**Product**
A shelf pusher for drinks: a rack that lies on a refrigerator shelf and keeps rows of upright cans or bottles pressed to the front.

**Who needs it and why**
Homes, offices and small shops with deep refrigerators. Drinks at the back get lost, and people reach over the front ones to find them.

**Goals**
- Five rows side by side, each of five standard cans: 66 mm across, 122 mm tall, base ring 50 mm across, 0.38 kg full.
- When the front drink is taken, the next stands at the front within 3 seconds, upright, down to the last one.
- Row widths are set by hand, without tools, and stay as set. Any one row opens to 80 mm while the other four still hold cans.
- Labels of the front drinks can be read.

**Fit**
- Flat, level glass shelf with 420 mm of usable depth and 440 mm of width. The next shelf is 180 mm above.
- Empty rack: 80 mm tall at most, so that a hand can reach in between the drinks, and 1.5 kg at most.
- No fixing to the shelf and no electricity.

**Loads and duty**
- Pushing a row back takes 20 N at most, wherever the hand pushes.
- A careless hand may load the front barrier, or the pusher at the end of its travel, with 60 N without lasting harm.
- One full refill of each row a day for five years.

**Environment**
- 0 to 5 °C, with condensation and spills.
- Closed drinks only.
- The rows lift off by hand for washing in lukewarm water.

**Volume**
- 50,000 racks a year.

**Open**
- Processes and suppliers.

The designer's answer:

**What the brief turns into**

A full row weighs 5 × 0.38 × 9.81 = 19 N and is 5 × 66 = 330 mm long. A standing can tips easily: its centre need only rise from 61 to 66 mm, which takes 3.7 N × 5 mm = 0.02 J. So the feed must be strong enough for five cans and gentle enough for one.

**Design decisions**

1. **Push the row; don't tilt it.** A sloping lane needs no spring. Small rollers resist with about 0.06 of the weight, so a safe slope is about 0.12, or 40 mm over the row. The rear can's top would then stand at 12.5 + 40 + 122 = 174.5 mm, just under the next shelf, and a lone can would have only 3.7 × 0.06 = 0.2 N to spare. A level lane with a sprung paddle wins.

2. **Separate lanes on two rails.** A fixed tray with five 80 mm lanes would fit in 440 mm, but 66 mm cans would have 14 mm of side room and zigzag under the push. Instead, five lanes and six wire dividers clip onto two 400 mm rails, 415 mm apart over their outer edges. Each track lies on the glass between the rails, so the rails carry no drinks. With four lanes at 69.5 mm pitch, the fifth opens to 97 mm between wires.

3. **Rollers under the cans.** On plain ribs with friction of 0.3, a row resists with 5.7 N. After rubbing, an 8.8 N spring leaves about 6.6 N at the paddle, so the braked row would crawl. Rollers 5.4 mm across on 1.6 mm pins resist with 0.2 × 1.6 / 5.4 = 0.06 of the weight, or 1.1 N. Two rows of 60 lie under the base ring, with their tops 0.5 mm above the track.

4. **A constant-force spring.** A helical spring stretched by as much again as the stroke would double its force, from 6.6 to 13.2 N, and the push at the paddle's very top would pass 20 N, with 13.2 / (1 − 2 × 0.2 × 57 / 68) + 1.1 = 21 N. A coiled stainless strip of 8.8 N pulls evenly. Its coil lies loose behind the plate and its end is riveted to the track near the front. At rest 47 mm is already drawn out beyond the rivet, nearly three coil diameters, so the force is there from the start.

5. **A brake for the last can.** Unbraked, about 6.5 N over 66 mm would bring a can and paddle to √(2 × 6.5 × 0.066 / 0.42) = 1.4 m/s. That is 0.37 J in the can, many times what tips it. A one-way rotary damper in the sled's nose runs along a gear rack. Its 20 N mm at 20 rpm on an 8 mm pitch radius gives 2.5 N at 17 mm/s, or 0.15 N per mm/s. The row then moves at 30 to 45 mm/s, and the damper runs free on the way back.

6. **A captive sled.** The push acts high, so the sled tries to tip. Runners 97 mm long, joined by a thin roof toward both ends, bear under the track's lips and on its ledges, with 0.25 mm of side play and 0.3 mm of lift. The paddle is acetal, which slides well on the ABS track. The drawn strip cups, and its edges should rise about 1.3 mm. The pinion lies 1.4 mm above the bed, and a tongue holds the strip down by its middle.

7. **A plastic track.** Folded from 1 mm steel, about 109 mm of developed width × 370 mm weighs 0.32 kg, and five would take 1.6 kg, more than the whole rack may weigh. The ABS section weighs about 57 g.

8. **A clear front stop.** A 3.5 mm wall, curved to the can, rises to 40 mm at its ears and dips to 21 mm in the middle. A can lifted over the ears reaches 162 mm, below the next shelf. Polycarbonate suits both the wall and the spring fingers of its rail clip. The fingers strain by 1.5 × 0.8 × 1.8 / 14.4² = 1 % as they snap on, which is risky in brittle acrylic.

9. **Clips that hold and slide.** Every clip keeps its fingers bent by 0.3 mm against the rail's bead, and that friction holds the set width. Barbs of 0.5 mm resist lifting, and their 45° backs let a hand pull the clip off.

10. **Low wire dividers.** The 3 mm stainless wires reach 71.5 mm, close to the middle of a standing can at 73.5 mm.

**Making**

- **Rail (PVC) and track (ABS):** extruded and sawn, since each is one section along its length. A moulded track would need long slides for its lips. Six holes are drilled in the track, all reached from above.
- **Rollers (acetal):** 30 million a year from many-cavity moulds, parted through the axis and gated on a pin's end, clear of the tread.
- **Cage, gear rack and foot (ABS), paddle (acetal):** moulded with 0.6° of draft. Gaps in the paddle's runners and blades in the foot's mould avoid side cores.
- **Front stop and rear cap (PC):** two-plate moulds, polished for the stop. Openings above the barbs let the mould form them.
- **Wire (304):** four bends of one radius in one plane, on a CNC wire former, then polished.
- **Bought:** 301 spring 0.15 × 12.7 × 635 mm; damper 14 × 5 mm with module 0.8, 20-tooth pinion; rivet DIN 7338 B 3 × 4; M3 washer.

**Assembly**

1. With the paddle upside down, press in the damper, lay in the coil with its end drawn out and gripped, and mesh the gear rack.
2. Slide the track over them, which shuts the coil in. Turn the lane over and snap in the rear cap.
3. Drop the rollers into their cages, slide these in from the front and snap in the front stop.
4. Lay on the washer and set the rivet through track and strip. Run the paddle through its stroke.
5. Press each wire into two feet.
6. The user lays out the rails, clips on dividers and lanes in turn, and slides them to width.

**Check against the brief**

- **Five rows of five cans:** met. With the paddle back, a lane opens 334 mm for 330 mm.
- **Next can within 3 s, upright:** to be tested. A weak spring needs 66 / 30 = 2.2 s at the damper's rating, but a damper brakes harder in the cold, and the rollers may be wet; if that takes over 3 s, a softer damper must go in. The paddle stops 56.5 mm from the front stop, so it still pushes the last can.
- **Width setting:** met for size, 97 mm for one lane against 80 mm; how well the clips' friction keeps it is to be tested. Bottles that make a row heavier than 19 N are to be tested.
- **Labels:** met, through a clear wall that covers the lowest 8.5 mm of the can in the middle and 27.5 mm at the ears.
- **Shelf:** met, 415 × 400 mm on 420 × 440 mm, lying loose and with nothing electric.
- **Height and mass:** met, 71.5 mm of 80 mm and 1.2 kg of 1.5 kg.
- **Push of 20 N anywhere:** met by the sums, with only 1 N to spare at the plate's top corners, but a push at mid-can tips the last can. Rubbing raises the spring's pull to about 11 N. On runners of 47 mm, with a lever of 33 mm, the push halfway up the plate would be 11 / (1 − 2 × 0.2 × 30 / 33) = 17 N, but at the very top about 35 N, and a sticky track could bind there. A lower plate would cure this but support the cans less: if it ended 33 mm above the runners instead of 57, a hand at mid-can would tip the last one with 18 × 30 = 540 N mm, where its weight holds 3.7 × 25 = 93 N mm. So the runners are 97 mm long, 41.5 mm of it ahead of the paddle's face and 55.5 mm behind. Their lever is 33 × 97 / 47 = 68 mm, and a full row takes 11 / (1 − 2 × 0.2 × 57 / 68) + 1.1 = 18 N at the middle of the top. At a top corner, 22 mm to the side, which a hand reaches only with no can before the plate, the runners also rub sideways, and it takes 11 / (1 − 2 × 0.2 × (57 / 68 + 22 / 97)) = 19 N. A hand at mid-can, 5.5 mm above the plate's edge, would tip the last can with 16.5 × 5.5 + 0.2 × 61 = 103 N mm, the rollers' drag at its foot included, against the same 93. So the plate must end higher, with its corners cut back, and the sled must rub less; the sizes are to be worked out, then tested.
- **60 N by hand:** met by the sums for the stop's wall and the track's ledges. At the stop's scoop a flat wall would see about 60 × 9 / (44 × 3.5² / 6) = 6 MPa. The hold of studs and plugs in the track, at both ends, isn't shown; it is to be worked out and tested. An ear is weakest 13 mm below its tip, where it is 11.5 mm wide. A wall of 2.5 mm, drafted to 2.2 mm there, would see 60 × 13 / (11.5 × 2.2² / 6) = 84 MPa, past PC's yield of about 60 MPa. The wall of 3.5 mm, drafted to 3.2 mm, sees 40 MPa, or about 43 MPa with the twist from a load on one corner. A push at the paddle's very top puts 60 × 57 / 68 = 50 N on the runners' ends, 25 N on each ledge. Spread over 10 mm and 2 mm out from the root, this bends the 1.2 mm ledge to 25 × 2 / (10 × 1.2² / 6) = 21 MPa, about half of ABS's yield. Runners of 47 mm would give 43 MPa and leave a slight set. That the ledges keep their shape is to be tested.
- **Five years of refills:** 1,825 strokes. Spring, damper and rivet are to be tested.
- **Cold, condensation and spills:** to be tested. The metals are stainless steel and nickel-plated brass, but dried spills could hold the rollers.
- **Washing:** lanes and dividers pull off with an estimated 25 to 30 N a clip; to be tested. The rack is not for the dishwasher.

**Other weak spots**

- There is no latch to hold the paddle back. An empty rack grips the glass with only about 1.2 × 9.81 × 0.3 = 3.5 N, so it needs a second hand until drinks weigh it down. Whether the buyer wants a latch is still to be asked.
- About 13 N sideways on top of a wire should unclip a divider, without harm.
- The strip's cupping is an estimate, to be measured on the first springs. The tongue still lets the strip lift by 0.45 mm, enough for its edges to touch the pinion, so it must reach lower.

design.py (build123d, millimetres) builds the pieces and their assembly, and ends with product, the parts list, where each made piece names the folder of its shop programs. Its other words: bodies: what moves as one, the first standing still; joins: how the copies of a body hold; joints: a tree, each at 0 in the pose drawn; flexible: thin and springy; stops: copies that meet at the end of a range; couples: gears, screws, belts and cables; springs: their two ends; order: each copy with the way it comes from, and how far; show: about six seconds of the product at work; set: formed after fitting; carries: the load of its use; yearly: how many are made in a year; spec: the ratings, loads, sizes and flows of such a product.

FILE: design.py
"""Five-lane spring drink pusher for a refrigerator shelf."""
from math import acos, cos, degrees, pi, radians, sin, tan

from build123d import *


DRAFT = 0.6  # degrees, on moulded walls
SLOPE = tan(radians(DRAFT))
PLAY = 0.25  # a side, in running and plug fits
EDGE_R = 0.5  # on the rims that a hand meets
GATE_ROOM = 0.6  # over the gear rack and the cage's rim, for the vestige of their gates
CORNER = (Align.MIN, Align.MIN)
FROM_EDGE = (Align.CENTER, Align.MIN)
TO_EDGE = (Align.CENTER, Align.MAX)

# Rack
DEPTH, LANES, LANE_PITCH = 415, 5, 69.5
CAN_D = 66  # standard 12 oz can; its base ring is 50 across
CUP_R = CAN_D / 2 + 0.5

# Rail
RAIL_L, RAIL_W, RAIL_T, RAIL_R = 400, 17.5, 1.5, 0.3
RIB_IN, RIB_T, RIB_H = 11, 2, 7
BEAD_W, BEAD_T = 5, 1.8
RIB_Y = DEPTH / 2 - RIB_IN

# Rail clip: a stiff skirt outside the bead, two spring fingers that press on it from inside, and two barbs under it
DECK_T, SKIRT_T = 1.6, 1.6
PINCH = 0.3  # the bead bends each finger so far; the friction keeps the width that is set
BARB, BARB_W, BARB_Z = 0.5, 2, 1.9  # its back slopes at 45 degrees, so that a hand pulls the clip off
MOUTH_W, MOUTH_H, LEAD_IN = 6.4, 3, 30  # skirt and fingers flare to find the bead
SLOT_Y, FLEX = 1.2, 1.2  # the deck's edge beside the fingers, and the room behind them
FINGER_Y, PAD_Y = BEAD_W / 2 + PLAY, BEAD_W / 2 - PINCH

# Damper in the sled's nose: its pinion runs in a gear rack under the track's left ledge
DAMPER_D, DAMPER_FLATS, DAMPER_H, DAMPER_Y, DAMPER_FIT = 14, 12, 5, -7.5, 0.2
DAMPER_NMM, SHAFT_D, SHAFT_L = 20, 3, 0.3  # torque at 20 rpm; the shaft between body and pinion
MODULE, PRESSURE, BACKLASH = 0.8, radians(20), 0.15
PINION_TEETH, PINION_T, PINION_Z = 20, 2, 3.6  # clear of the strip's raised edges, and of the ledge when the nose lifts
RACK_TEETH, RACK_BACK = 147, 2.4  # from its pitch line to its back
PITCH_R, TOOTH_PITCH = MODULE * PINION_TEETH / 2, MODULE * pi
DAMPER_Z = PINION_Z + PINION_T + SHAFT_L

# Track
TRACK_L, TRACK_H, TRACK_R, WALL = 370, 12, 0.2, 1.2
ROW_X, ROW_W, ROW_MOUTH = 20.5, 20, 15.2
TRACK_W, CHANNEL_W, THROAT_W = 2 * ROW_X + ROW_W, 2 * ROW_X - ROW_W, 16.5
ROOM_W, ROOM_TOP = ROW_W - 2 * WALL, TRACK_H - WALL  # inside a roller channel
BED_W, BED_Z = 14, 2.2  # the strip's bed, raised over the rivet's head; the gear rack stands in the gutter beside it
LEDGE_Z, LIP_T = 7.4, 1.2  # the sled runs on the ledges, under the lips
RACK_H = LEDGE_Z - 2 * WALL - GATE_ROOM  # between the gutter's floor and the ledge
STUD_HOLE, STUD_IN = 5, 7
RIVET_HOLE, RIVET_IN = 3.2, 6

# Rollers: each turns on its pins in its own pockets of the cage, its top just above the track's walls
ROLLER_D, ROLLER_L, ROLLER_Z = 5.4, 14, 9.8
ROLLERS, ROLLER_PITCH = 60, 5.8
PIN_D, PIN_L, POCKET_W = 1.6, 1.3, 1.8  # the pins end short of the channel's walls by a gate's vestige
CAGE_L, CAGE_PLAY = 348, 0.2
CAGE_W, CAGE_TOP = ROOM_W - 2 * CAGE_PLAY, ROOM_TOP - GATE_ROOM

# Front stop and rear cap
DECK_W, DECK_L, BAR_T = 44, 19, 2
UNDER_Z = TRACK_H - DECK_T
END_FINGER_T, END_ROOT_X, END_TIP_X, CHEEK_T = 1.8, 16, 0.6, 2
END_BARB_X = END_TIP_X + BARB_W / 2
PLUG_L, PLUG_T = 10.5, 1.6
PLUG_LEAD = 0.8  # chamfers that lead it into the sawn end
STUD_D, STUD_H = 4.4, 0.8
END_RIB_Y = TRACK_L / 2 - RIB_Y
STOP_Y, STOP_T, STOP_H, EAR_R, STOP_BLEND = 15, 3.5, 40, 2, 1.2
BUTTRESS_Y, BUTTRESS_LEAN = 18, 19
SCOOP_W, SCOOP_H, SCOOP_Z = 33, 20, 21
NOTCH_L, NOTCH_T = 4.5, 1.5
NOTCH_Z = 6

# Paddle
REST_Y = -143.5  # the middle of its face
PLATE_W, PLATE_T, PLATE_Z, PLATE_H, PLATE_R = 45, 2.8, 13.2, 68, 3
SLED_W, NOSE_L, NOSE_R, NOSE_BLEND = THROAT_W - 2 * PLAY, 31, 1, 5
NOSE_CORE = 17  # from here forward the nose is only a roof that joins the runners
HOOD_H, HOOD_TOP_L, HOOD_REAR_H = 58, 14, 44
HOOD_L, ROOF_T = 23.5, 2  # takes a coil that is a tenth oversize
RUNNER_AHEAD, RUNNER_BEHIND, RUNNER_GAP = REST_Y + TRACK_L / 2, 55.5, 4.4  # long, so that a push at the plate's top stays light
LIP_PLAY = 0.3
GUIDE_W, GUIDE_T, GUIDE_Z, GUIDE_R = 6, 1, 2.8, 0.4
RUNNER_Z = TRACK_H - LIP_T - LIP_PLAY
STROKE = TRACK_L + NOTCH_L - RUNNER_AHEAD - RUNNER_BEHIND

# Constant-force spring and its rivet
SPRING_N = 8.8
STRIP_W, STRIP_T, STRIP_END = 12.7, 0.15, 4.7  # its end hole is punched to suit the rivet
COIL_D, COIL_BORE = 16.5, 11.4
RIVET_D, HEAD_D, HEAD_H, RIVET_BORE = 3, 5.5, 0.8, 1.7  # DIN 7338 B; its flat head lies under the plastic
ROLL_D, ROLL_H = 4.6, 0.6  # its hollow end, rolled over on the washer
WASHER_D, WASHER_T = 7, 0.5  # ISO 7089 M3
RIVET_Y = RIVET_IN - TRACK_L / 2
TIP_Y = RIVET_Y - STRIP_END
COIL_Z = BED_Z + STRIP_T + COIL_D / 2
COIL_Y = REST_Y + PLATE_T + (COIL_Z - LEDGE_Z) * SLOPE + COIL_D / 2

# Divider
WIRE_D, WIRE_Y, WIRE_H, BEND_R = 3, 199.5, 70, 5
SHOULDER = 25  # run and rise, at 45 degrees
FOOT_W, FOOT_H, FOOT_DECK_Z = 22, 20, 10
FOOT_UNDER_Z = FOOT_DECK_Z - DECK_T
FOOT_FINGER_T, FOOT_TIP_X, FOLD, FOOT_BARB_X = 1.2, 3, 4.2, 9
POST_W, POST_R, BLADE_T, BLADE_Y, BLADE_R = 7, 1, 4, 7.5, 2
GUSSET_T, GUSSET_Y = 1.8, -0.2
FLARE_W, FLARE_H, FLARE_Z = 6.5, 10.5, 21
SOCKET_D, SOCKET_L, SOCKET_LEAD = 2.98, 10, 3.8
CRUSH, CRUSH_R = 0.1, 0.6  # four V-ribs in the socket, crushed so far by the wire
SOCKET_Y = RIB_Y - WIRE_Y


def drafted(width, y0, y1, z0, z1, x=0, radius=0):
    """A block that is full size at z0 and narrows by the draft toward z1."""
    with BuildPart() as block:
        with BuildSketch(Plane((x, (y0 + y1) / 2, z0), x_dir=(1, 0, 0), z_dir=(0, 0, z1 - z0))):
            outline = Rectangle(width, y1 - y0)
            if radius:
                fillet(outline.vertices(), radius)
        extrude(amount=abs(z1 - z0), taper=DRAFT)
    return block.part


def cupped(side, thickness, low, high):
    """A wall through the origin, curved round a can that stands toward side * y."""
    lean = (high - low) * SLOPE
    with BuildPart() as wall:
        with BuildSketch(Plane.XZ):
            Polygon((CUP_R, low), (CUP_R + thickness, low), (CUP_R + thickness - lean, high), (CUP_R + lean, high), align=None)
        revolve(axis=Axis((0, 0, 0), (0, 0, -side)), revolution_arc=180)
    return Pos(0, side * CUP_R) * wall.part


def blend(side, thickness, radius):
    """The coves on both sides of a cupped wall's foot, at the height of the track's top."""
    span = thickness + 2 * radius - PLAY
    with BuildPart() as coves:
        with BuildSketch(Plane.XZ):
            with Locations((CUP_R + thickness / 2, TRACK_H + radius)):
                Rectangle(span, radius + WALL, align=TO_EDGE)
                with GridLocations(span, 0, 2, 1):
                    Circle(radius, mode=Mode.SUBTRACT)
        revolve(axis=Axis((0, 0, 0), (0, 0, -side)), revolution_arc=180)
    return Pos(0, side * CUP_R) * coves.part


def rounded_rim(wall):
    """The edges of an upright wall's two curved faces, but for those at its foot."""
    faces = wall.faces().sort_by(SortBy.AREA)[-2:]
    return faces.edges() - wall.faces().sort_by(Axis.Z)[0].edges()


def bead_lean(top):
    """The draft from a deck down to the bead."""
    return (top - RIB_H + BEAD_T / 2) * SLOPE


def over_barbs(x, face, top):
    """The room above the barbs at -x and x, which blades of the mould fill. The bead bears on y = face."""
    with BuildPart() as room:
        for side in (-1, 1):
            add(drafted(BARB_W, SLOT_Y, face + bead_lean(top), top, BARB_Z, side * x))
        split(bisect_by=Plane((0, face, RIB_H - BEAD_T), z_dir=(0, -1, 1)))
    return room.part


def pads(x, face, top):
    """Two ribs at -x and x that stand out from a wall to y = face."""
    with BuildPart() as part:
        for side in (-1, 1):
            add(drafted(BARB_W, face - bead_lean(top), FINGER_Y + PLAY, top, BARB_Z, side * x))
    return part.part


def mouth():
    """The flared way in for the bead, under a clip."""
    with BuildPart() as part:
        with BuildSketch(Plane.YZ):
            with Locations((0, RAIL_T)):
                Trapezoid(MOUTH_W + 2 * (BARB_Z - RAIL_T) * tan(radians(LEAD_IN)), MOUTH_H + BARB_Z - RAIL_T, 90 - LEAD_IN, align=FROM_EDGE)
        extrude(amount=DECK_W, both=True)
    return part.part


def saddle(width, outer, inner, top):
    """A deck from y = outer to inner over a rib on y = 0, with the skirt that stands on the rail."""
    with BuildPart() as part:
        with BuildSketch(Plane.XY.offset(top)):
            with Locations((0, outer)):
                Rectangle(width, inner - outer, align=FROM_EDGE)
        extrude(amount=-DECK_T)
        add(drafted(width, -BEAD_W / 2 - SKIRT_T, -BEAD_W / 2 + bead_lean(top - DECK_T), top - DECK_T, RAIL_T))
    return part.part


def make_rail():
    """Along x, the rib on y = 0, the wide flange toward -y."""
    with BuildPart() as rail:
        with BuildSketch(Plane.YZ) as section:
            with Locations((-RIB_IN, 0)):
                Rectangle(RAIL_W, RAIL_T, align=CORNER)
            Rectangle(RIB_T, RIB_H, align=FROM_EDGE)
            with Locations((0, RIB_H)):
                Rectangle(BEAD_W, BEAD_T, align=TO_EDGE)
            fillet(section.vertices(), RAIL_R)
        extrude(amount=RAIL_L / 2, both=True)
    return rail.part


def make_track():
    """Along y: two roller channels, and the sled's channel between them. Both ends are alike."""
    with BuildPart() as track:
        with BuildSketch(Plane.XZ) as section:
            Rectangle(TRACK_W, TRACK_H, align=FROM_EDGE)
            # Room for the cages, and for the barrels between the lips that shut the pins in
            with Locations((-ROW_X, WALL), (ROW_X, WALL)):
                Rectangle(ROOM_W, ROOM_TOP - WALL, align=FROM_EDGE, mode=Mode.SUBTRACT)
                Rectangle(ROW_MOUTH, TRACK_H, align=FROM_EDGE, mode=Mode.SUBTRACT)
            # Room for gear rack and pinion, for the coil, for the runners and for the sled
            for width, low, high in ((CHANNEL_W, WALL, LEDGE_Z - WALL), (2 * (PITCH_R - MODULE), WALL, LEDGE_Z), (CHANNEL_W, LEDGE_Z, TRACK_H - LIP_T), (THROAT_W, LEDGE_Z, TRACK_H)):
                with Locations((0, low)):
                    Rectangle(width, high - low, align=FROM_EDGE, mode=Mode.SUBTRACT)
            Rectangle(BED_W, BED_Z, align=FROM_EDGE)
            Rectangle(BED_W - 2 * WALL, BED_Z - WALL, align=FROM_EDGE, mode=Mode.SUBTRACT)
            fillet(section.vertices(), TRACK_R)
        extrude(amount=TRACK_L / 2, both=True)
        with GridLocations(2 * ROW_X, TRACK_L - 2 * STUD_IN, 2, 2):
            Hole(STUD_HOLE / 2)
        with GridLocations(0, TRACK_L - 2 * RIVET_IN, 1, 2):
            Hole(RIVET_HOLE / 2)
    return track.part


def make_roller():
    with BuildPart() as roller:
        Cylinder(ROLLER_D / 2, ROLLER_L, rotation=(0, 90, 0))
        Cylinder(PIN_D / 2, ROLLER_L + 2 * PIN_L, rotation=(0, 90, 0))
    return roller.part


def cage_block():
    return drafted(CAGE_W, -CAGE_L / 2, CAGE_L / 2, CAGE_TOP, WALL)


def make_roller_cage():
    """A trough along y whose notched walls keep the rollers of one row apart."""
    with BuildPart() as cage:
        add(cage_block())
        add(drafted(ROLLER_L + 2 * PLAY, -CAGE_L, CAGE_L, CAGE_TOP, 2 * WALL), mode=Mode.SUBTRACT)
        with BuildSketch(Plane.YZ):
            with Locations((0, ROLLER_Z - PIN_D / 2 + ROLLER_D / 2)):
                with GridLocations(ROLLER_PITCH, 0, ROLLERS, 1):
                    SlotOverall(ROLLER_D, POCKET_W, rotation=90)
        extrude(amount=CAGE_W, both=True, mode=Mode.SUBTRACT)
    return cage.part


def make_gear_rack():
    """Along y, its pitch line on x = 0 and its teeth toward +x."""
    dedendum = 1.25 * MODULE
    root_w = TOOTH_PITCH / 2 - BACKLASH + 2 * dedendum * tan(PRESSURE)
    with BuildPart() as rack:
        with BuildSketch():
            with Locations((-RACK_BACK, 0)):
                Rectangle(RACK_BACK - dedendum, RACK_TEETH * TOOTH_PITCH, align=(Align.MIN, Align.CENTER))
            with Locations((-dedendum, 0)):
                with GridLocations(0, TOOTH_PITCH, 1, RACK_TEETH):
                    Trapezoid(root_w, MODULE + dedendum, 90 - degrees(PRESSURE), rotation=-90, align=FROM_EDGE)
        extrude(amount=RACK_H)
        draft(rack.faces().filter_by(Plane.XY, reverse=True), Plane.XY.offset(RACK_H), -DRAFT)
    return rack.part


def plug():
    """Fills the end of a roller channel and shuts the cage in. It rides between floor and lips."""
    width = ROOM_W - 2 * PLAY
    with BuildPart() as part:
        with BuildSketch(Plane.XY.offset(WALL)) as outline:
            with Locations((0, PLUG_L)):
                Rectangle(width, PLUG_L + BAR_T / 2, align=TO_EDGE)
            chamfer(outline.vertices().group_by(Axis.Y)[-1], PLUG_LEAD)
        extrude(amount=ROOM_TOP - PLAY - WALL, taper=DRAFT)
        split(bisect_by=Plane((0, PLUG_L - PLUG_LEAD, ROOM_TOP - PLAY), z_dir=(0, -1, -1)))
        add(drafted(width - 2 * PLUG_T, -BAR_T, PLUG_L - PLUG_T, ROOM_TOP, WALL + PLUG_T, radius=PLUG_LEAD), mode=Mode.SUBTRACT)
        # The stud's ramp springs the track's floor aside until it snaps into its hole
        with BuildPart():
            with BuildSketch(Plane.XY.offset(WALL)):
                with Locations((0, STUD_IN)):
                    Circle(STUD_D / 2)
            extrude(amount=-STUD_H)
            split(bisect_by=Plane((0, STUD_IN + STUD_D / 2, WALL), z_dir=(0, -STUD_H, STUD_D / 2)))
    return part.part


def lane_end():
    """What stop and cap share. The track's end lies on y = 0, the track toward +y."""
    lean, bar_y = (TRACK_H - WALL) * SLOPE, -BAR_T / 2 - END_RIB_Y
    back, reach = FINGER_Y + END_FINGER_T, END_ROOT_X + CHEEK_T / 2 - END_TIP_X
    with BuildPart() as clip:
        add(saddle(DECK_W, -DECK_L - END_RIB_Y, bar_y, TRACK_H))
        # The fingers reach from the inner cheeks to the middle, between two round-ended slits
        with BuildSketch(Plane.XY.offset(UNDER_Z)):
            for y0, y1 in ((SLOT_Y, FINGER_Y), (back, back + FLEX)):
                with Locations((0, (y0 + y1) / 2)):
                    SlotOverall(2 * END_ROOT_X, y1 - y0)
            with Locations((0, FINGER_Y)):
                Rectangle(2 * (END_ROOT_X - FLEX), END_FINGER_T, align=FROM_EDGE)
        extrude(amount=DECK_T, mode=Mode.SUBTRACT)
        for side in (-1, 1):
            add(drafted(reach, FINGER_Y, back, TRACK_H, BARB_Z, side * (END_TIP_X + reach / 2)))
            # Two cheeks under the deck tie the skirt to the cross bar
            for x in (END_ROOT_X + CHEEK_T / 2, (DECK_W - CHEEK_T) / 2):
                add(drafted(CHEEK_T, FINGER_Y, bar_y, UNDER_Z, BARB_Z, side * x))
                add(drafted(CHEEK_T, -BEAD_W / 2 - SKIRT_T / 2, bar_y, UNDER_Z, RIB_H + 2 * PLAY, side * x))
        add(pads(END_BARB_X, PAD_Y - BARB, TRACK_H))
        add(over_barbs(END_BARB_X, PAD_Y, TRACK_H), mode=Mode.SUBTRACT)
        add(mouth(), mode=Mode.SUBTRACT)
    with BuildPart() as end:
        with BuildSketch(Plane.YZ):
            Polygon((-BAR_T, WALL), (0, WALL), (-lean, TRACK_H), (-BAR_T - lean, TRACK_H), align=None)
        extrude(amount=TRACK_W / 2, both=True)
        with Locations((0, END_RIB_Y)):
            add(clip.part)
        with GridLocations(2 * ROW_X, 0, 2, 1):
            add(plug())
    return end.part


def make_front_stop():
    with BuildPart() as stop:
        with Locations((0, -STOP_Y)):
            add(cupped(1, STOP_T, TRACK_H, STOP_H))
        with BuildSketch(Plane.XZ) as outline:
            with Locations((0, TRACK_H)):
                Trapezoid(DECK_W, STOP_H - TRACK_H, 90 - DRAFT, align=FROM_EDGE)
            with Locations((0, SCOOP_Z + SCOOP_H)):
                Ellipse(SCOOP_W / 2, SCOOP_H, mode=Mode.SUBTRACT)
            fillet(outline.vertices().group_by(Axis.Y)[-1], EAR_R)
        extrude(amount=DECK_L, mode=Mode.INTERSECT)
        fillet(rounded_rim(stop.part), EDGE_R)
        with BuildPart():
            with Locations((0, -STOP_Y)):
                add(blend(1, STOP_T, STOP_BLEND))
            # A buttress in front of each ear, over the cheek
            with BuildPart():
                for side in (-1, 1):
                    add(drafted(STOP_T, -DECK_L, 0, TRACK_H, STOP_H, side * (DECK_W / 2 - STOP_T / 2 - EDGE_R)))
                with Locations((0, CUP_R - STOP_Y)):
                    Cylinder(CUP_R + STOP_T / 2, 3 * STOP_H, mode=Mode.SUBTRACT)
                split(bisect_by=Plane((0, -BUTTRESS_Y, TRACK_H), z_dir=(0, 1, -tan(radians(BUTTRESS_LEAN)))))
            add(drafted(DECK_W, -DECK_L, 0, TRACK_H, STOP_H), mode=Mode.INTERSECT)
        add(lane_end())
    return stop.part


def notch():
    """Room for the runners at the end of the stroke."""
    with BuildPart() as room:
        add(drafted(CHANNEL_W + 2 * PLAY, -NOTCH_L, BAR_T, TRACK_H, NOTCH_Z))
    return room.part


def make_rear_cap():
    with BuildPart() as cap:
        add(lane_end())
        add(drafted(CHANNEL_W + 2 * (PLAY + NOTCH_T), -NOTCH_L - NOTCH_T, -BAR_T / 2, UNDER_Z, NOTCH_Z))
        add(notch(), mode=Mode.SUBTRACT)
    return cap.part


def hood():
    """The sled's nose and the spring housing behind the plate, still solid."""
    with BuildPart() as part:
        with BuildSketch(Plane.YZ):
            back = [(RUNNER_BEHIND, RUNNER_Z), (RUNNER_BEHIND, PLATE_Z), (HOOD_L, PLATE_Z), (HOOD_TOP_L, HOOD_REAR_H)]
            Polygon((-NOSE_L, RUNNER_Z), *back, (WALL, HOOD_H), (WALL, TRACK_H), (-NOSE_L, TRACK_H), align=None)
        extrude(amount=SLED_W, both=True)
        add(blend(-1, PLATE_T, NOSE_BLEND))
        add(drafted(SLED_W, -NOSE_L, 2 * RUNNER_BEHIND, RUNNER_Z, PLATE_H, radius=NOSE_R), mode=Mode.INTERSECT)
    return part.part


def make_damper(less=0):
    """Its body: round, with two flats that take the torque. The sled's pocket is the same, less the fit."""
    with BuildPart() as body:
        with BuildSketch():
            Circle((DAMPER_D - less) / 2)
            Rectangle(DAMPER_FLATS - less, DAMPER_D, mode=Mode.INTERSECT)
        extrude(amount=DAMPER_H)
    return body.part

def make_paddle():
    """The middle of its face on the origin; the drinks stand toward -y."""
    with BuildPart() as pocket:
        with BuildSketch(Plane.YZ):
            # Behind the coil it runs on under a roof that joins the runners
            tail = [(RUNNER_BEHIND + WALL, LEDGE_Z), (RUNNER_BEHIND + WALL, PLATE_Z - ROOF_T), (HOOD_L - WALL, PLATE_Z - ROOF_T)]
            back = [*tail, (HOOD_L - WALL, PLATE_Z), (HOOD_TOP_L - WALL, HOOD_REAR_H - WALL)]
            Polygon((PLATE_T, LEDGE_Z), *back, (PLATE_T + (HOOD_H - LEDGE_Z) * SLOPE, HOOD_H - PLATE_T - ROOF_T), align=None)
        extrude(amount=SLED_W, both=True)
        add(drafted(SLED_W - 2 * WALL, 0, 2 * RUNNER_BEHIND, LEDGE_Z, HOOD_H), mode=Mode.INTERSECT)
    with BuildPart() as paddle:
        add(cupped(-1, PLATE_T, PLATE_Z, PLATE_H))
        with BuildSketch(Plane.XZ) as outline:
            with Locations((0, PLATE_Z)):
                Trapezoid(PLATE_W, PLATE_H - PLATE_Z, 90 - DRAFT, align=FROM_EDGE)
            fillet(outline.vertices().group_by(Axis.Y)[-1], PLATE_R)
        extrude(amount=CUP_R / 2, both=True, mode=Mode.INTERSECT)
        fillet(rounded_rim(paddle.part), EDGE_R)
        add(hood())
        # Runners under the track's lips, parted below the plate so that the mould needs no slide
        add(drafted(SLED_W, -RUNNER_GAP, RUNNER_GAP, RUNNER_Z, LEDGE_Z))
        for y0, y1 in ((-RUNNER_AHEAD, -RUNNER_GAP / 2), (RUNNER_GAP / 2, RUNNER_BEHIND)):
            add(drafted(CHANNEL_W - 2 * PLAY, y0, y1, RUNNER_Z, LEDGE_Z))
        add(drafted(SLED_W - 2 * WALL, -2 * RUNNER_AHEAD, -NOSE_CORE, LEDGE_Z, RUNNER_Z, radius=NOSE_R), mode=Mode.SUBTRACT)
        add(pocket.part, mode=Mode.SUBTRACT)
        # A tongue between coil and pinion holds the strip down by its middle
        with BuildPart() as guide:
            add(drafted(GUIDE_W, PLATE_T - GUIDE_T, PLATE_T, LEDGE_Z, GUIDE_Z))
            fillet(guide.faces().sort_by(Axis.Z)[0].edges(), GUIDE_R)
        with Locations((0, DAMPER_Y, DAMPER_Z)):
            add(make_damper(DAMPER_FIT), mode=Mode.SUBTRACT)
    return paddle.part

def make_damper_pinion():
    """Involute teeth, and the shaft up to the damper's body."""
    base_r, flank = PITCH_R * cos(PRESSURE), []
    for r in (PITCH_R - 1.25 * MODULE, base_r, PITCH_R, PITCH_R + MODULE / 2, PITCH_R + MODULE):
        roll = acos(min(base_r / r, 1))
        flank.append((r, (TOOTH_PITCH / 2 - BACKLASH) / (2 * PITCH_R) + tan(PRESSURE) - PRESSURE - tan(roll) + roll))
    tooth = [(r, -half) for r, half in flank] + flank[::-1]
    outline = [(r, angle + 2 * pi * i / PINION_TEETH) for i in range(PINION_TEETH) for r, angle in tooth]
    with BuildPart() as pinion:
        with BuildSketch():
            Polygon(*[(r * cos(angle), r * sin(angle)) for r, angle in outline], align=None)
        extrude(amount=PINION_T)
        Cylinder(SHAFT_D / 2, PINION_T + SHAFT_L, align=(Align.CENTER, Align.CENTER, Align.MIN))
    return pinion.part


def make_spring_strip():
    """The spring's drawn length, along z from its tip."""
    with BuildPart() as strip:
        with BuildSketch(Plane.XZ):
            Rectangle(STRIP_W, COIL_Y - TIP_Y, align=FROM_EDGE)
            with Locations((0, STRIP_END)):
                Circle(RIVET_HOLE / 2, mode=Mode.SUBTRACT)
        extrude(amount=STRIP_T)
    return strip.part


def make_spring_coil():
    with BuildPart() as coil:
        with BuildSketch(Plane.YZ):
            Circle(COIL_D / 2)
            Circle(COIL_BORE / 2, mode=Mode.SUBTRACT)
        extrude(amount=STRIP_W / 2, both=True)
    return coil.part


def make_rivet():
    """As set; the head bears on z = 0, from below."""
    grip = WALL + STRIP_T + WASHER_T
    with BuildPart() as rivet:
        with BuildSketch(Plane.XZ):
            with BuildLine():
                Polyline((RIVET_BORE / 2, grip), (0, grip), (0, -HEAD_H), (HEAD_D / 2, -HEAD_H), (HEAD_D / 2, 0), (RIVET_D / 2, 0), (RIVET_D / 2, grip), (ROLL_D / 2, grip))
                ThreePointArc((ROLL_D / 2, grip), ((ROLL_D + RIVET_BORE) / 4, grip + ROLL_H), (RIVET_BORE / 2, grip))
            make_face()
        revolve(axis=Axis.Z)
    return rivet.part


def make_washer():
    with BuildPart() as washer:
        with BuildSketch():
            Circle(WASHER_D / 2)
            Circle(RIVET_HOLE / 2, mode=Mode.SUBTRACT)
        extrude(amount=WASHER_T)
    return washer.part


def make_wire():
    low = FOOT_H - SOCKET_L
    half = [(WIRE_Y, low), (WIRE_Y, WIRE_H - SHOULDER), (WIRE_Y - SHOULDER, WIRE_H)]
    with BuildPart() as wire:
        with BuildLine(Plane.YZ):
            FilletPolyline(*[(-y, z) for y, z in half], *reversed(half), radius=BEND_R)
        with BuildSketch(Plane((0, -WIRE_Y, low))):
            Circle(WIRE_D / 2)
        sweep()
    return wire.part


def make_foot():
    """Over a rib on y = 0; the wire's socket is outboard, toward -y."""
    post_y = SOCKET_Y - POST_W / 2
    with BuildPart() as foot:
        # Gussets that flare from the post to the ends of the clip
        add(drafted(FOOT_W, GUSSET_Y - GUSSET_T / 2, GUSSET_Y + GUSSET_T / 2, FOOT_DECK_Z, FOOT_H))
        with BuildSketch(Plane.XZ):
            with Locations((-FOOT_W / 2, FLARE_Z), (FOOT_W / 2, FLARE_Z)):
                Ellipse(FLARE_W, FLARE_H)
        extrude(amount=POST_W, both=True, mode=Mode.SUBTRACT)
        # Post and blade, both carried down beside the bead
        with BuildPart() as top:
            add(drafted(POST_W, post_y, post_y + POST_W, FOOT_UNDER_Z, FOOT_H, radius=POST_R))
            add(drafted(BLADE_T, SOCKET_Y, BLADE_Y, FOOT_UNDER_Z, FOOT_H))
            fillet(top.faces().sort_by(Axis.Z)[-1].edges().sort_by(Axis.Y)[-1], BLADE_R)
        add(drafted(POST_W, post_y, -FINGER_Y, FOOT_UNDER_Z, RAIL_T, radius=POST_R))
        add(drafted(BLADE_T, FINGER_Y + FOOT_FINGER_T / 2, BLADE_Y, FOOT_UNDER_Z, RAIL_T))
        add(saddle(FOOT_W, -BEAD_W / 2 - SKIRT_T, SLOT_Y, FOOT_DECK_Z))
        # The fingers run out from the blade and fold back along the bead, for length
        with BuildSketch(Plane((0, 0, FOOT_DECK_Z), x_dir=(1, 0, 0), z_dir=(0, 0, -1))):
            with Locations((0, -FINGER_Y - FOLD / 2)):
                SlotOverall(FOOT_W, FOLD)
                SlotOverall(FOOT_W - 2 * FOOT_FINGER_T, FOLD - 2 * FOOT_FINGER_T, mode=Mode.SUBTRACT)
                Rectangle(2 * FOOT_TIP_X, FOLD, align=FROM_EDGE, mode=Mode.SUBTRACT)
        extrude(amount=FOOT_DECK_Z - BARB_Z, taper=DRAFT)
        add(pads(FOOT_TIP_X + BARB_W / 2, PAD_Y, FOOT_DECK_Z))
        # They press the bead under two barbs at the ends of the skirt, which keep the divider upright
        add(pads(FOOT_BARB_X, BEAD_W / 2 - BARB, FOOT_DECK_Z), rotation=(0, 0, 180))
        add(over_barbs(FOOT_BARB_X, BEAD_W / 2, FOOT_DECK_Z), rotation=(0, 0, 180), mode=Mode.SUBTRACT)
        add(mouth(), mode=Mode.SUBTRACT)
        with BuildSketch(Plane.XY.offset(FOOT_H)):
            with Locations((0, SOCKET_Y)):
                Circle(SOCKET_D / 2)
                with PolarLocations(WIRE_D / 2 - CRUSH + CRUSH_R, 4, 45):
                    RegularPolygon(CRUSH_R, 6, mode=Mode.SUBTRACT)
        extrude(amount=-SOCKET_L, mode=Mode.SUBTRACT)
        with Locations((0, SOCKET_Y, FOOT_H)):
            CounterSinkHole(WIRE_D / 4, SOCKET_LEAD / 2, SOCKET_L / 2, 2 * LEAD_IN)
    return foot.part


LANE_X = [(i - (LANES - 1) / 2) * LANE_PITCH for i in range(LANES)]
DIVIDER_X = [(i - LANES / 2) * LANE_PITCH for i in range(LANES + 1)]
ROLLER_AT = [(side * ROW_X, (i - (ROLLERS - 1) / 2) * ROLLER_PITCH) for side in (-1, 1) for i in range(ROLLERS)]
PINION_Y = REST_Y + DAMPER_Y
PINION_TURN = degrees((PINION_Y - TOOTH_PITCH / 2) / PITCH_R)  # a tooth in a gap of the gear rack

if __name__ == "__main__":
    rail, track, roller, paddle = make_rail(), make_track(), make_roller(), make_paddle()
    stop, cap, wire, foot = make_front_stop(), make_rear_cap(), make_wire(), make_foot()
    strip, coil, rivet, washer = make_spring_strip(), make_spring_coil(), make_rivet(), make_washer()
    cage, gear_rack, damper, pinion = make_roller_cage(), make_gear_rack(), make_damper(), make_damper_pinion()
    assembly = Compound(children=[
        Location((0, -RIB_Y, 0)) * rail,  # Rail-1
        Location((0, RIB_Y, 0), (0, 0, 180)) * rail,  # Rail-2
        *[Location((x, 0, 0)) * track for x in LANE_X],  # Track
        *[Location((x + dx, 0, 0)) * cage for x in LANE_X for dx in (-ROW_X, ROW_X)],  # Roller cage
        *[Location((x + dx, y, ROLLER_Z)) * roller for x in LANE_X for dx, y in ROLLER_AT],  # Roller
        *[Location((x, -TRACK_L / 2, 0)) * stop for x in LANE_X],  # Front stop
        *[Location((x, TRACK_L / 2, 0), (0, 0, 180)) * cap for x in LANE_X],  # Rear cap
        *[Location((x, REST_Y, 0)) * paddle for x in LANE_X],  # Paddle
        *[Location((x, TIP_Y, BED_Z), (-90, 0, 0)) * strip for x in LANE_X],  # Spring strip
        *[Location((x, COIL_Y, COIL_Z)) * coil for x in LANE_X],  # Spring coil
        *[Location((x, RIVET_Y, BED_Z - WALL)) * rivet for x in LANE_X],  # Rivet
        *[Location((x, RIVET_Y, BED_Z + STRIP_T)) * washer for x in LANE_X],  # Washer
        *[Location((x - PITCH_R, 0, WALL)) * gear_rack for x in LANE_X],  # Gear rack
        *[Location((x, PINION_Y, DAMPER_Z)) * damper for x in LANE_X],  # Damper
        *[Location((x, PINION_Y, PINION_Z), (0, 0, PINION_TURN)) * pinion for x in LANE_X],  # Damper pinion
        *[Location((x, 0, 0)) * wire for x in DIVIDER_X],  # Wire
        *[Location((x, y, 0), (0, 0, turn)) * foot for x in DIVIDER_X for y, turn in ((-RIB_Y, 0), (RIB_Y, 180))],  # Foot
    ])


def rollers(n):
    return [f"Roller-{(n - 1) * len(ROLLER_AT) + i + 1}" for i in range(len(ROLLER_AT))]


def feet(n):
    return [f"Foot-{2 * n - 1}", f"Foot-{2 * n}"]


def cages(n):
    return [f"Roller cage-{2 * n - 1}", f"Roller cage-{2 * n}"]


def lane_steps(n):
    # The rollers drop into the open cages, which slide into the track full
    beds = [{"group": cage, "steps": [{"put": [cage]}, {"put": rollers(n)[i * ROLLERS:(i + 1) * ROLLERS], "from": [0, 0, 1], "travel": 10}]} for i, cage in enumerate(cages(n))]
    # The spring goes in with its end drawn out past tongue and pinion; the nest grips that end until it is riveted
    return [{"put": [f"Paddle-{n}"]},
            {"put": [f"Damper-{n}", f"Damper pinion-{n}"], "from": [0, 0, -1], "travel": 10},
            {"put": [f"Spring coil-{n}", f"Spring strip-{n}"], "from": [0, 0, -1], "travel": 20},
            {"put": [f"Gear rack-{n}"], "from": [-1, 0, 0], "travel": 10},  # meshed with the pinion
            {"put": [f"Track-{n}"], "from": [0, 1, 0], "travel": TRACK_L},  # over the sled in its nest; it shuts the coil in
            {"put": [f"Rear cap-{n}"], "from": [0, 1, 0], "travel": 15},
            *beds,
            *[{"put": [f"@{cage}"], "from": [0, -1, 0], "travel": TRACK_L} for cage in cages(n)],
            {"put": [f"Front stop-{n}"], "from": [0, -1, 0], "travel": 15},
            {"put": [f"Washer-{n}"], "from": [0, 0, 1], "travel": 15},
            {"put": [f"Rivet-{n}"], "from": [0, 0, -1], "travel": 10}]


def divider_steps(n):
    return [{"put": [f"Wire-{n}"]}, {"put": feet(n), "from": [0, 0, -1], "travel": 12}]


lanes, dividers = range(1, LANES + 1), range(1, LANES + 2)
RAILS = ["Rail-1", "Rail-2"]
MIDDLE = (LANES + 1) // 2
lane_body = {n: "frame" if n == MIDDLE else f"lane {n}" for n in lanes}
# What is clipped on the rails, from left to right: name, place, its front and rear copy
row = sorted([(f"lane {n}", x, [f"Front stop-{n}", f"Rear cap-{n}"]) for n, x in zip(lanes, LANE_X)]
             + [(f"divider {n}", x, feet(n)) for n, x in zip(dividers, DIVIDER_X)], key=lambda item: item[1])
SLACK = (LANE_PITCH - DECK_W - FOOT_W) / 2  # between neighbours
SPARE = RAIL_L / 2 - DIVIDER_X[-1] - FOOT_W / 2  # free rail at each end

# Each lane and divider slides until it meets a neighbour, once these are pushed aside; the outer dividers run off the rails.
# With its neighbours taken off, any of them has the whole rail
width_joints, width_stops = [], []
for side, half in ((-1, row[LANES::-1]), (1, row[LANES:])):
    for i, (name, x, (front, _)) in enumerate(half[1:], 1):
        inside, outside = half[1:i], half[i + 1:]
        low, high = -i * SLACK, SPARE + (len(outside) * SLACK if outside else FOOT_W / 2)
        aside = {f"set {other[0]}": -k * SLACK for k, other in enumerate(inside, 1)}
        aside |= {f"set {other[0]}": SPARE + k * SLACK for k, other in enumerate(reversed(outside))}
        # Its fingers hold on the rear rail as they do on the front one
        width_joints.append({"name": f"set {name}", "type": "slide", "on": "frame", "moves": name, "at": [x, 0, RIB_H], "axis": [side, 0, 0],
                             "range": [low, high], "after": aside, "holds_by": [front, RAILS[0]], "comes_out": not outside})
        width_stops += [{"joint": f"set {name}", "at": at, "between": [front, clips[0]]} for at, (_, _, clips) in zip((low, high), half[i - 1:i + 2:2])]

spring = {"bought": f"constant-force spring {STRIP_T} x {STRIP_W} x 635, {SPRING_N} N", "material": "stainless spring steel 301", "finish": "dark steel"}
brake = {"bought": f"one-way rotary damper {DAMPER_D} x {DAMPER_H}, {DAMPER_NMM} N mm at 20 rpm, with pinion m{MODULE} z{PINION_TEETH}", "material": "acetal (POM)", "finish": "white plastic"}

product = {
    "name": "Five-lane spring drink pusher",
    "yearly": 50000,
    "pieces": {
        "Rail": {"folder": "rail", "material": "PVC", "finish": "white plastic"},
        "Track": {"folder": "track", "material": "ABS", "finish": "white plastic"},
        "Roller": {"folder": "roller", "material": "acetal (POM)", "finish": "white plastic"},
        "Roller cage": {"folder": "roller_cage", "material": "ABS", "finish": "white plastic"},
        "Gear rack": {"folder": "gear_rack", "material": "ABS", "finish": "white plastic"},
        "Front stop": {"folder": "front_stop", "material": "PC", "finish": "clear"},
        "Rear cap": {"folder": "rear_cap", "material": "PC", "finish": "clear"},
        "Paddle": {"folder": "paddle", "material": "acetal (POM)", "finish": "white plastic"},
        "Wire": {"folder": "wire", "material": "stainless steel 304", "finish": "stainless steel"},
        "Foot": {"folder": "foot", "material": "ABS", "finish": "white plastic"},
        "Spring strip": {**spring, "grams": 0.8, "flexible": True},
        "Spring coil": {**spring, "grams": 8.8},
        "Damper": {**brake, "grams": 1},
        "Damper pinion": {**brake, "grams": 0.6},
        "Washer": {"bought": "ISO7089 M3", "material": "stainless steel 304", "finish": "stainless steel"},
        "Rivet": {"bought": "semi-tubular rivet DIN 7338 B 3 x 4, nickel-plated brass", "material": "brass C260", "finish": "nickel", "grams": 0.3, "set": True}},
    "bodies": {
        "frame": [],
        # Each roller turns freely on its pins within its lane
        **{f"lane {n}": [f"{piece}-{n}" for piece in ("Track", "Front stop", "Rear cap", "Gear rack", "Spring strip", "Washer", "Rivet")] + cages(n) + rollers(n) for n in lanes if n != MIDDLE},
        **{f"divider {n}": [f"Wire-{n}", *feet(n)] for n in dividers},
        **{f"paddle {n}": [f"Paddle-{n}", f"Spring coil-{n}", f"Damper-{n}"] for n in lanes},
        **{f"pinion {n}": [f"Damper pinion-{n}"] for n in lanes}},
    "joins": [
        *[[f"{end}-{n}", f"Track-{n}", "snap"] for n in lanes for end in ("Front stop", "Rear cap")],
        *[[f"Wire-{n}", foot, "press"] for n in dividers for foot in feet(n)],
        *[[f"Damper-{n}", f"Paddle-{n}", "press"] for n in lanes],
        *[[f"Rivet-{n}", f"Track-{n}", "stake"] for n in lanes],
        *[[clip, rail, "snap"] for _, _, clips in row for clip, rail in zip(clips, RAILS)]],
    "joints": [
        *width_joints,
        *[{"name": f"push {n}", "type": "slide", "on": lane_body[n], "moves": f"paddle {n}", "at": [x, REST_Y, LEDGE_Z], "axis": [0, 1, 0], "range": [0, STROKE]} for n, x in zip(lanes, LANE_X)],
        *[{"name": f"brake {n}", "type": "hinge", "on": f"paddle {n}", "moves": f"pinion {n}", "at": [x, PINION_Y, DAMPER_Z], "axis": [0, 0, 1]} for n, x in zip(lanes, LANE_X)]],
    "couples": [{"follows": f"brake {n}", "drive": f"push {n}", "ratio": degrees(1 / PITCH_R), "between": [f"Damper pinion-{n}", f"Gear rack-{n}"]} for n in lanes],
    "stops": width_stops + [{"joint": f"push {n}", "at": at, "between": [f"Paddle-{n}", f"{end}-{n}"]} for n in lanes for at, end in ((0, "Front stop"), (STROKE, "Rear cap"))],
    "springs": [{"copy": f"Spring strip-{n}", "from": [lane_body[n], [x, TIP_Y, BED_Z]], "to": [f"paddle {n}", [x, COIL_Y, BED_Z]]} for n, x in zip(lanes, LANE_X)],
    "carries": [{"on": rollers(n), "newtons": 19} for n in lanes],  # five full cans a lane
    "spec": {
        "size": [RAIL_L, DEPTH, WIRE_H + WIRE_D / 2],
        "grams": 1200,
        "loads": [
            # The lasting load; then a hand that drags a can against the stop, which is over twice the knock of a braked row
            {"on": f"Front stop-{MIDDLE}", "newtons": SPRING_N, "way": [0, -1, 0], "at": [0, -TRACK_L / 2 - STOP_Y, SCOOP_Z]},
            {"on": f"Front stop-{MIDDLE}", "newtons": 60, "way": [0, -1, 0], "at": [0, -TRACK_L / 2 - STOP_Y, SCOOP_Z]},
            {"joint": f"push {MIDDLE}", "newtons": 60}]},  # a hand's full force
    "order": [
        *[{"group": f"lane {n}", "steps": lane_steps(n)} for n in lanes],
        *[{"group": f"divider {n}", "steps": divider_steps(n)} for n in dividers],
        {"put": RAILS},
        *[{"put": [f"@{name}"], "from": [0, 0, 1], "travel": 80} for name, _, _ in row]],
    "show": [
        {"move": {f"set {name}": SPARE * abs(x) / DIVIDER_X[-1] for name, x, _ in row if x}, "seconds": 0.7},
        {"move": {f"push {n}": STROKE for n in lanes}, "seconds": 1.5},
        *[{"move": {f"push {n}": max(0, STROKE - CAN_D * (step + n % 2)) for n in lanes}, "seconds": 0.7} for step in range(1, 6)],
        {"move": {joint["name"]: 0 for joint in width_joints}, "seconds": 0.5}],
}
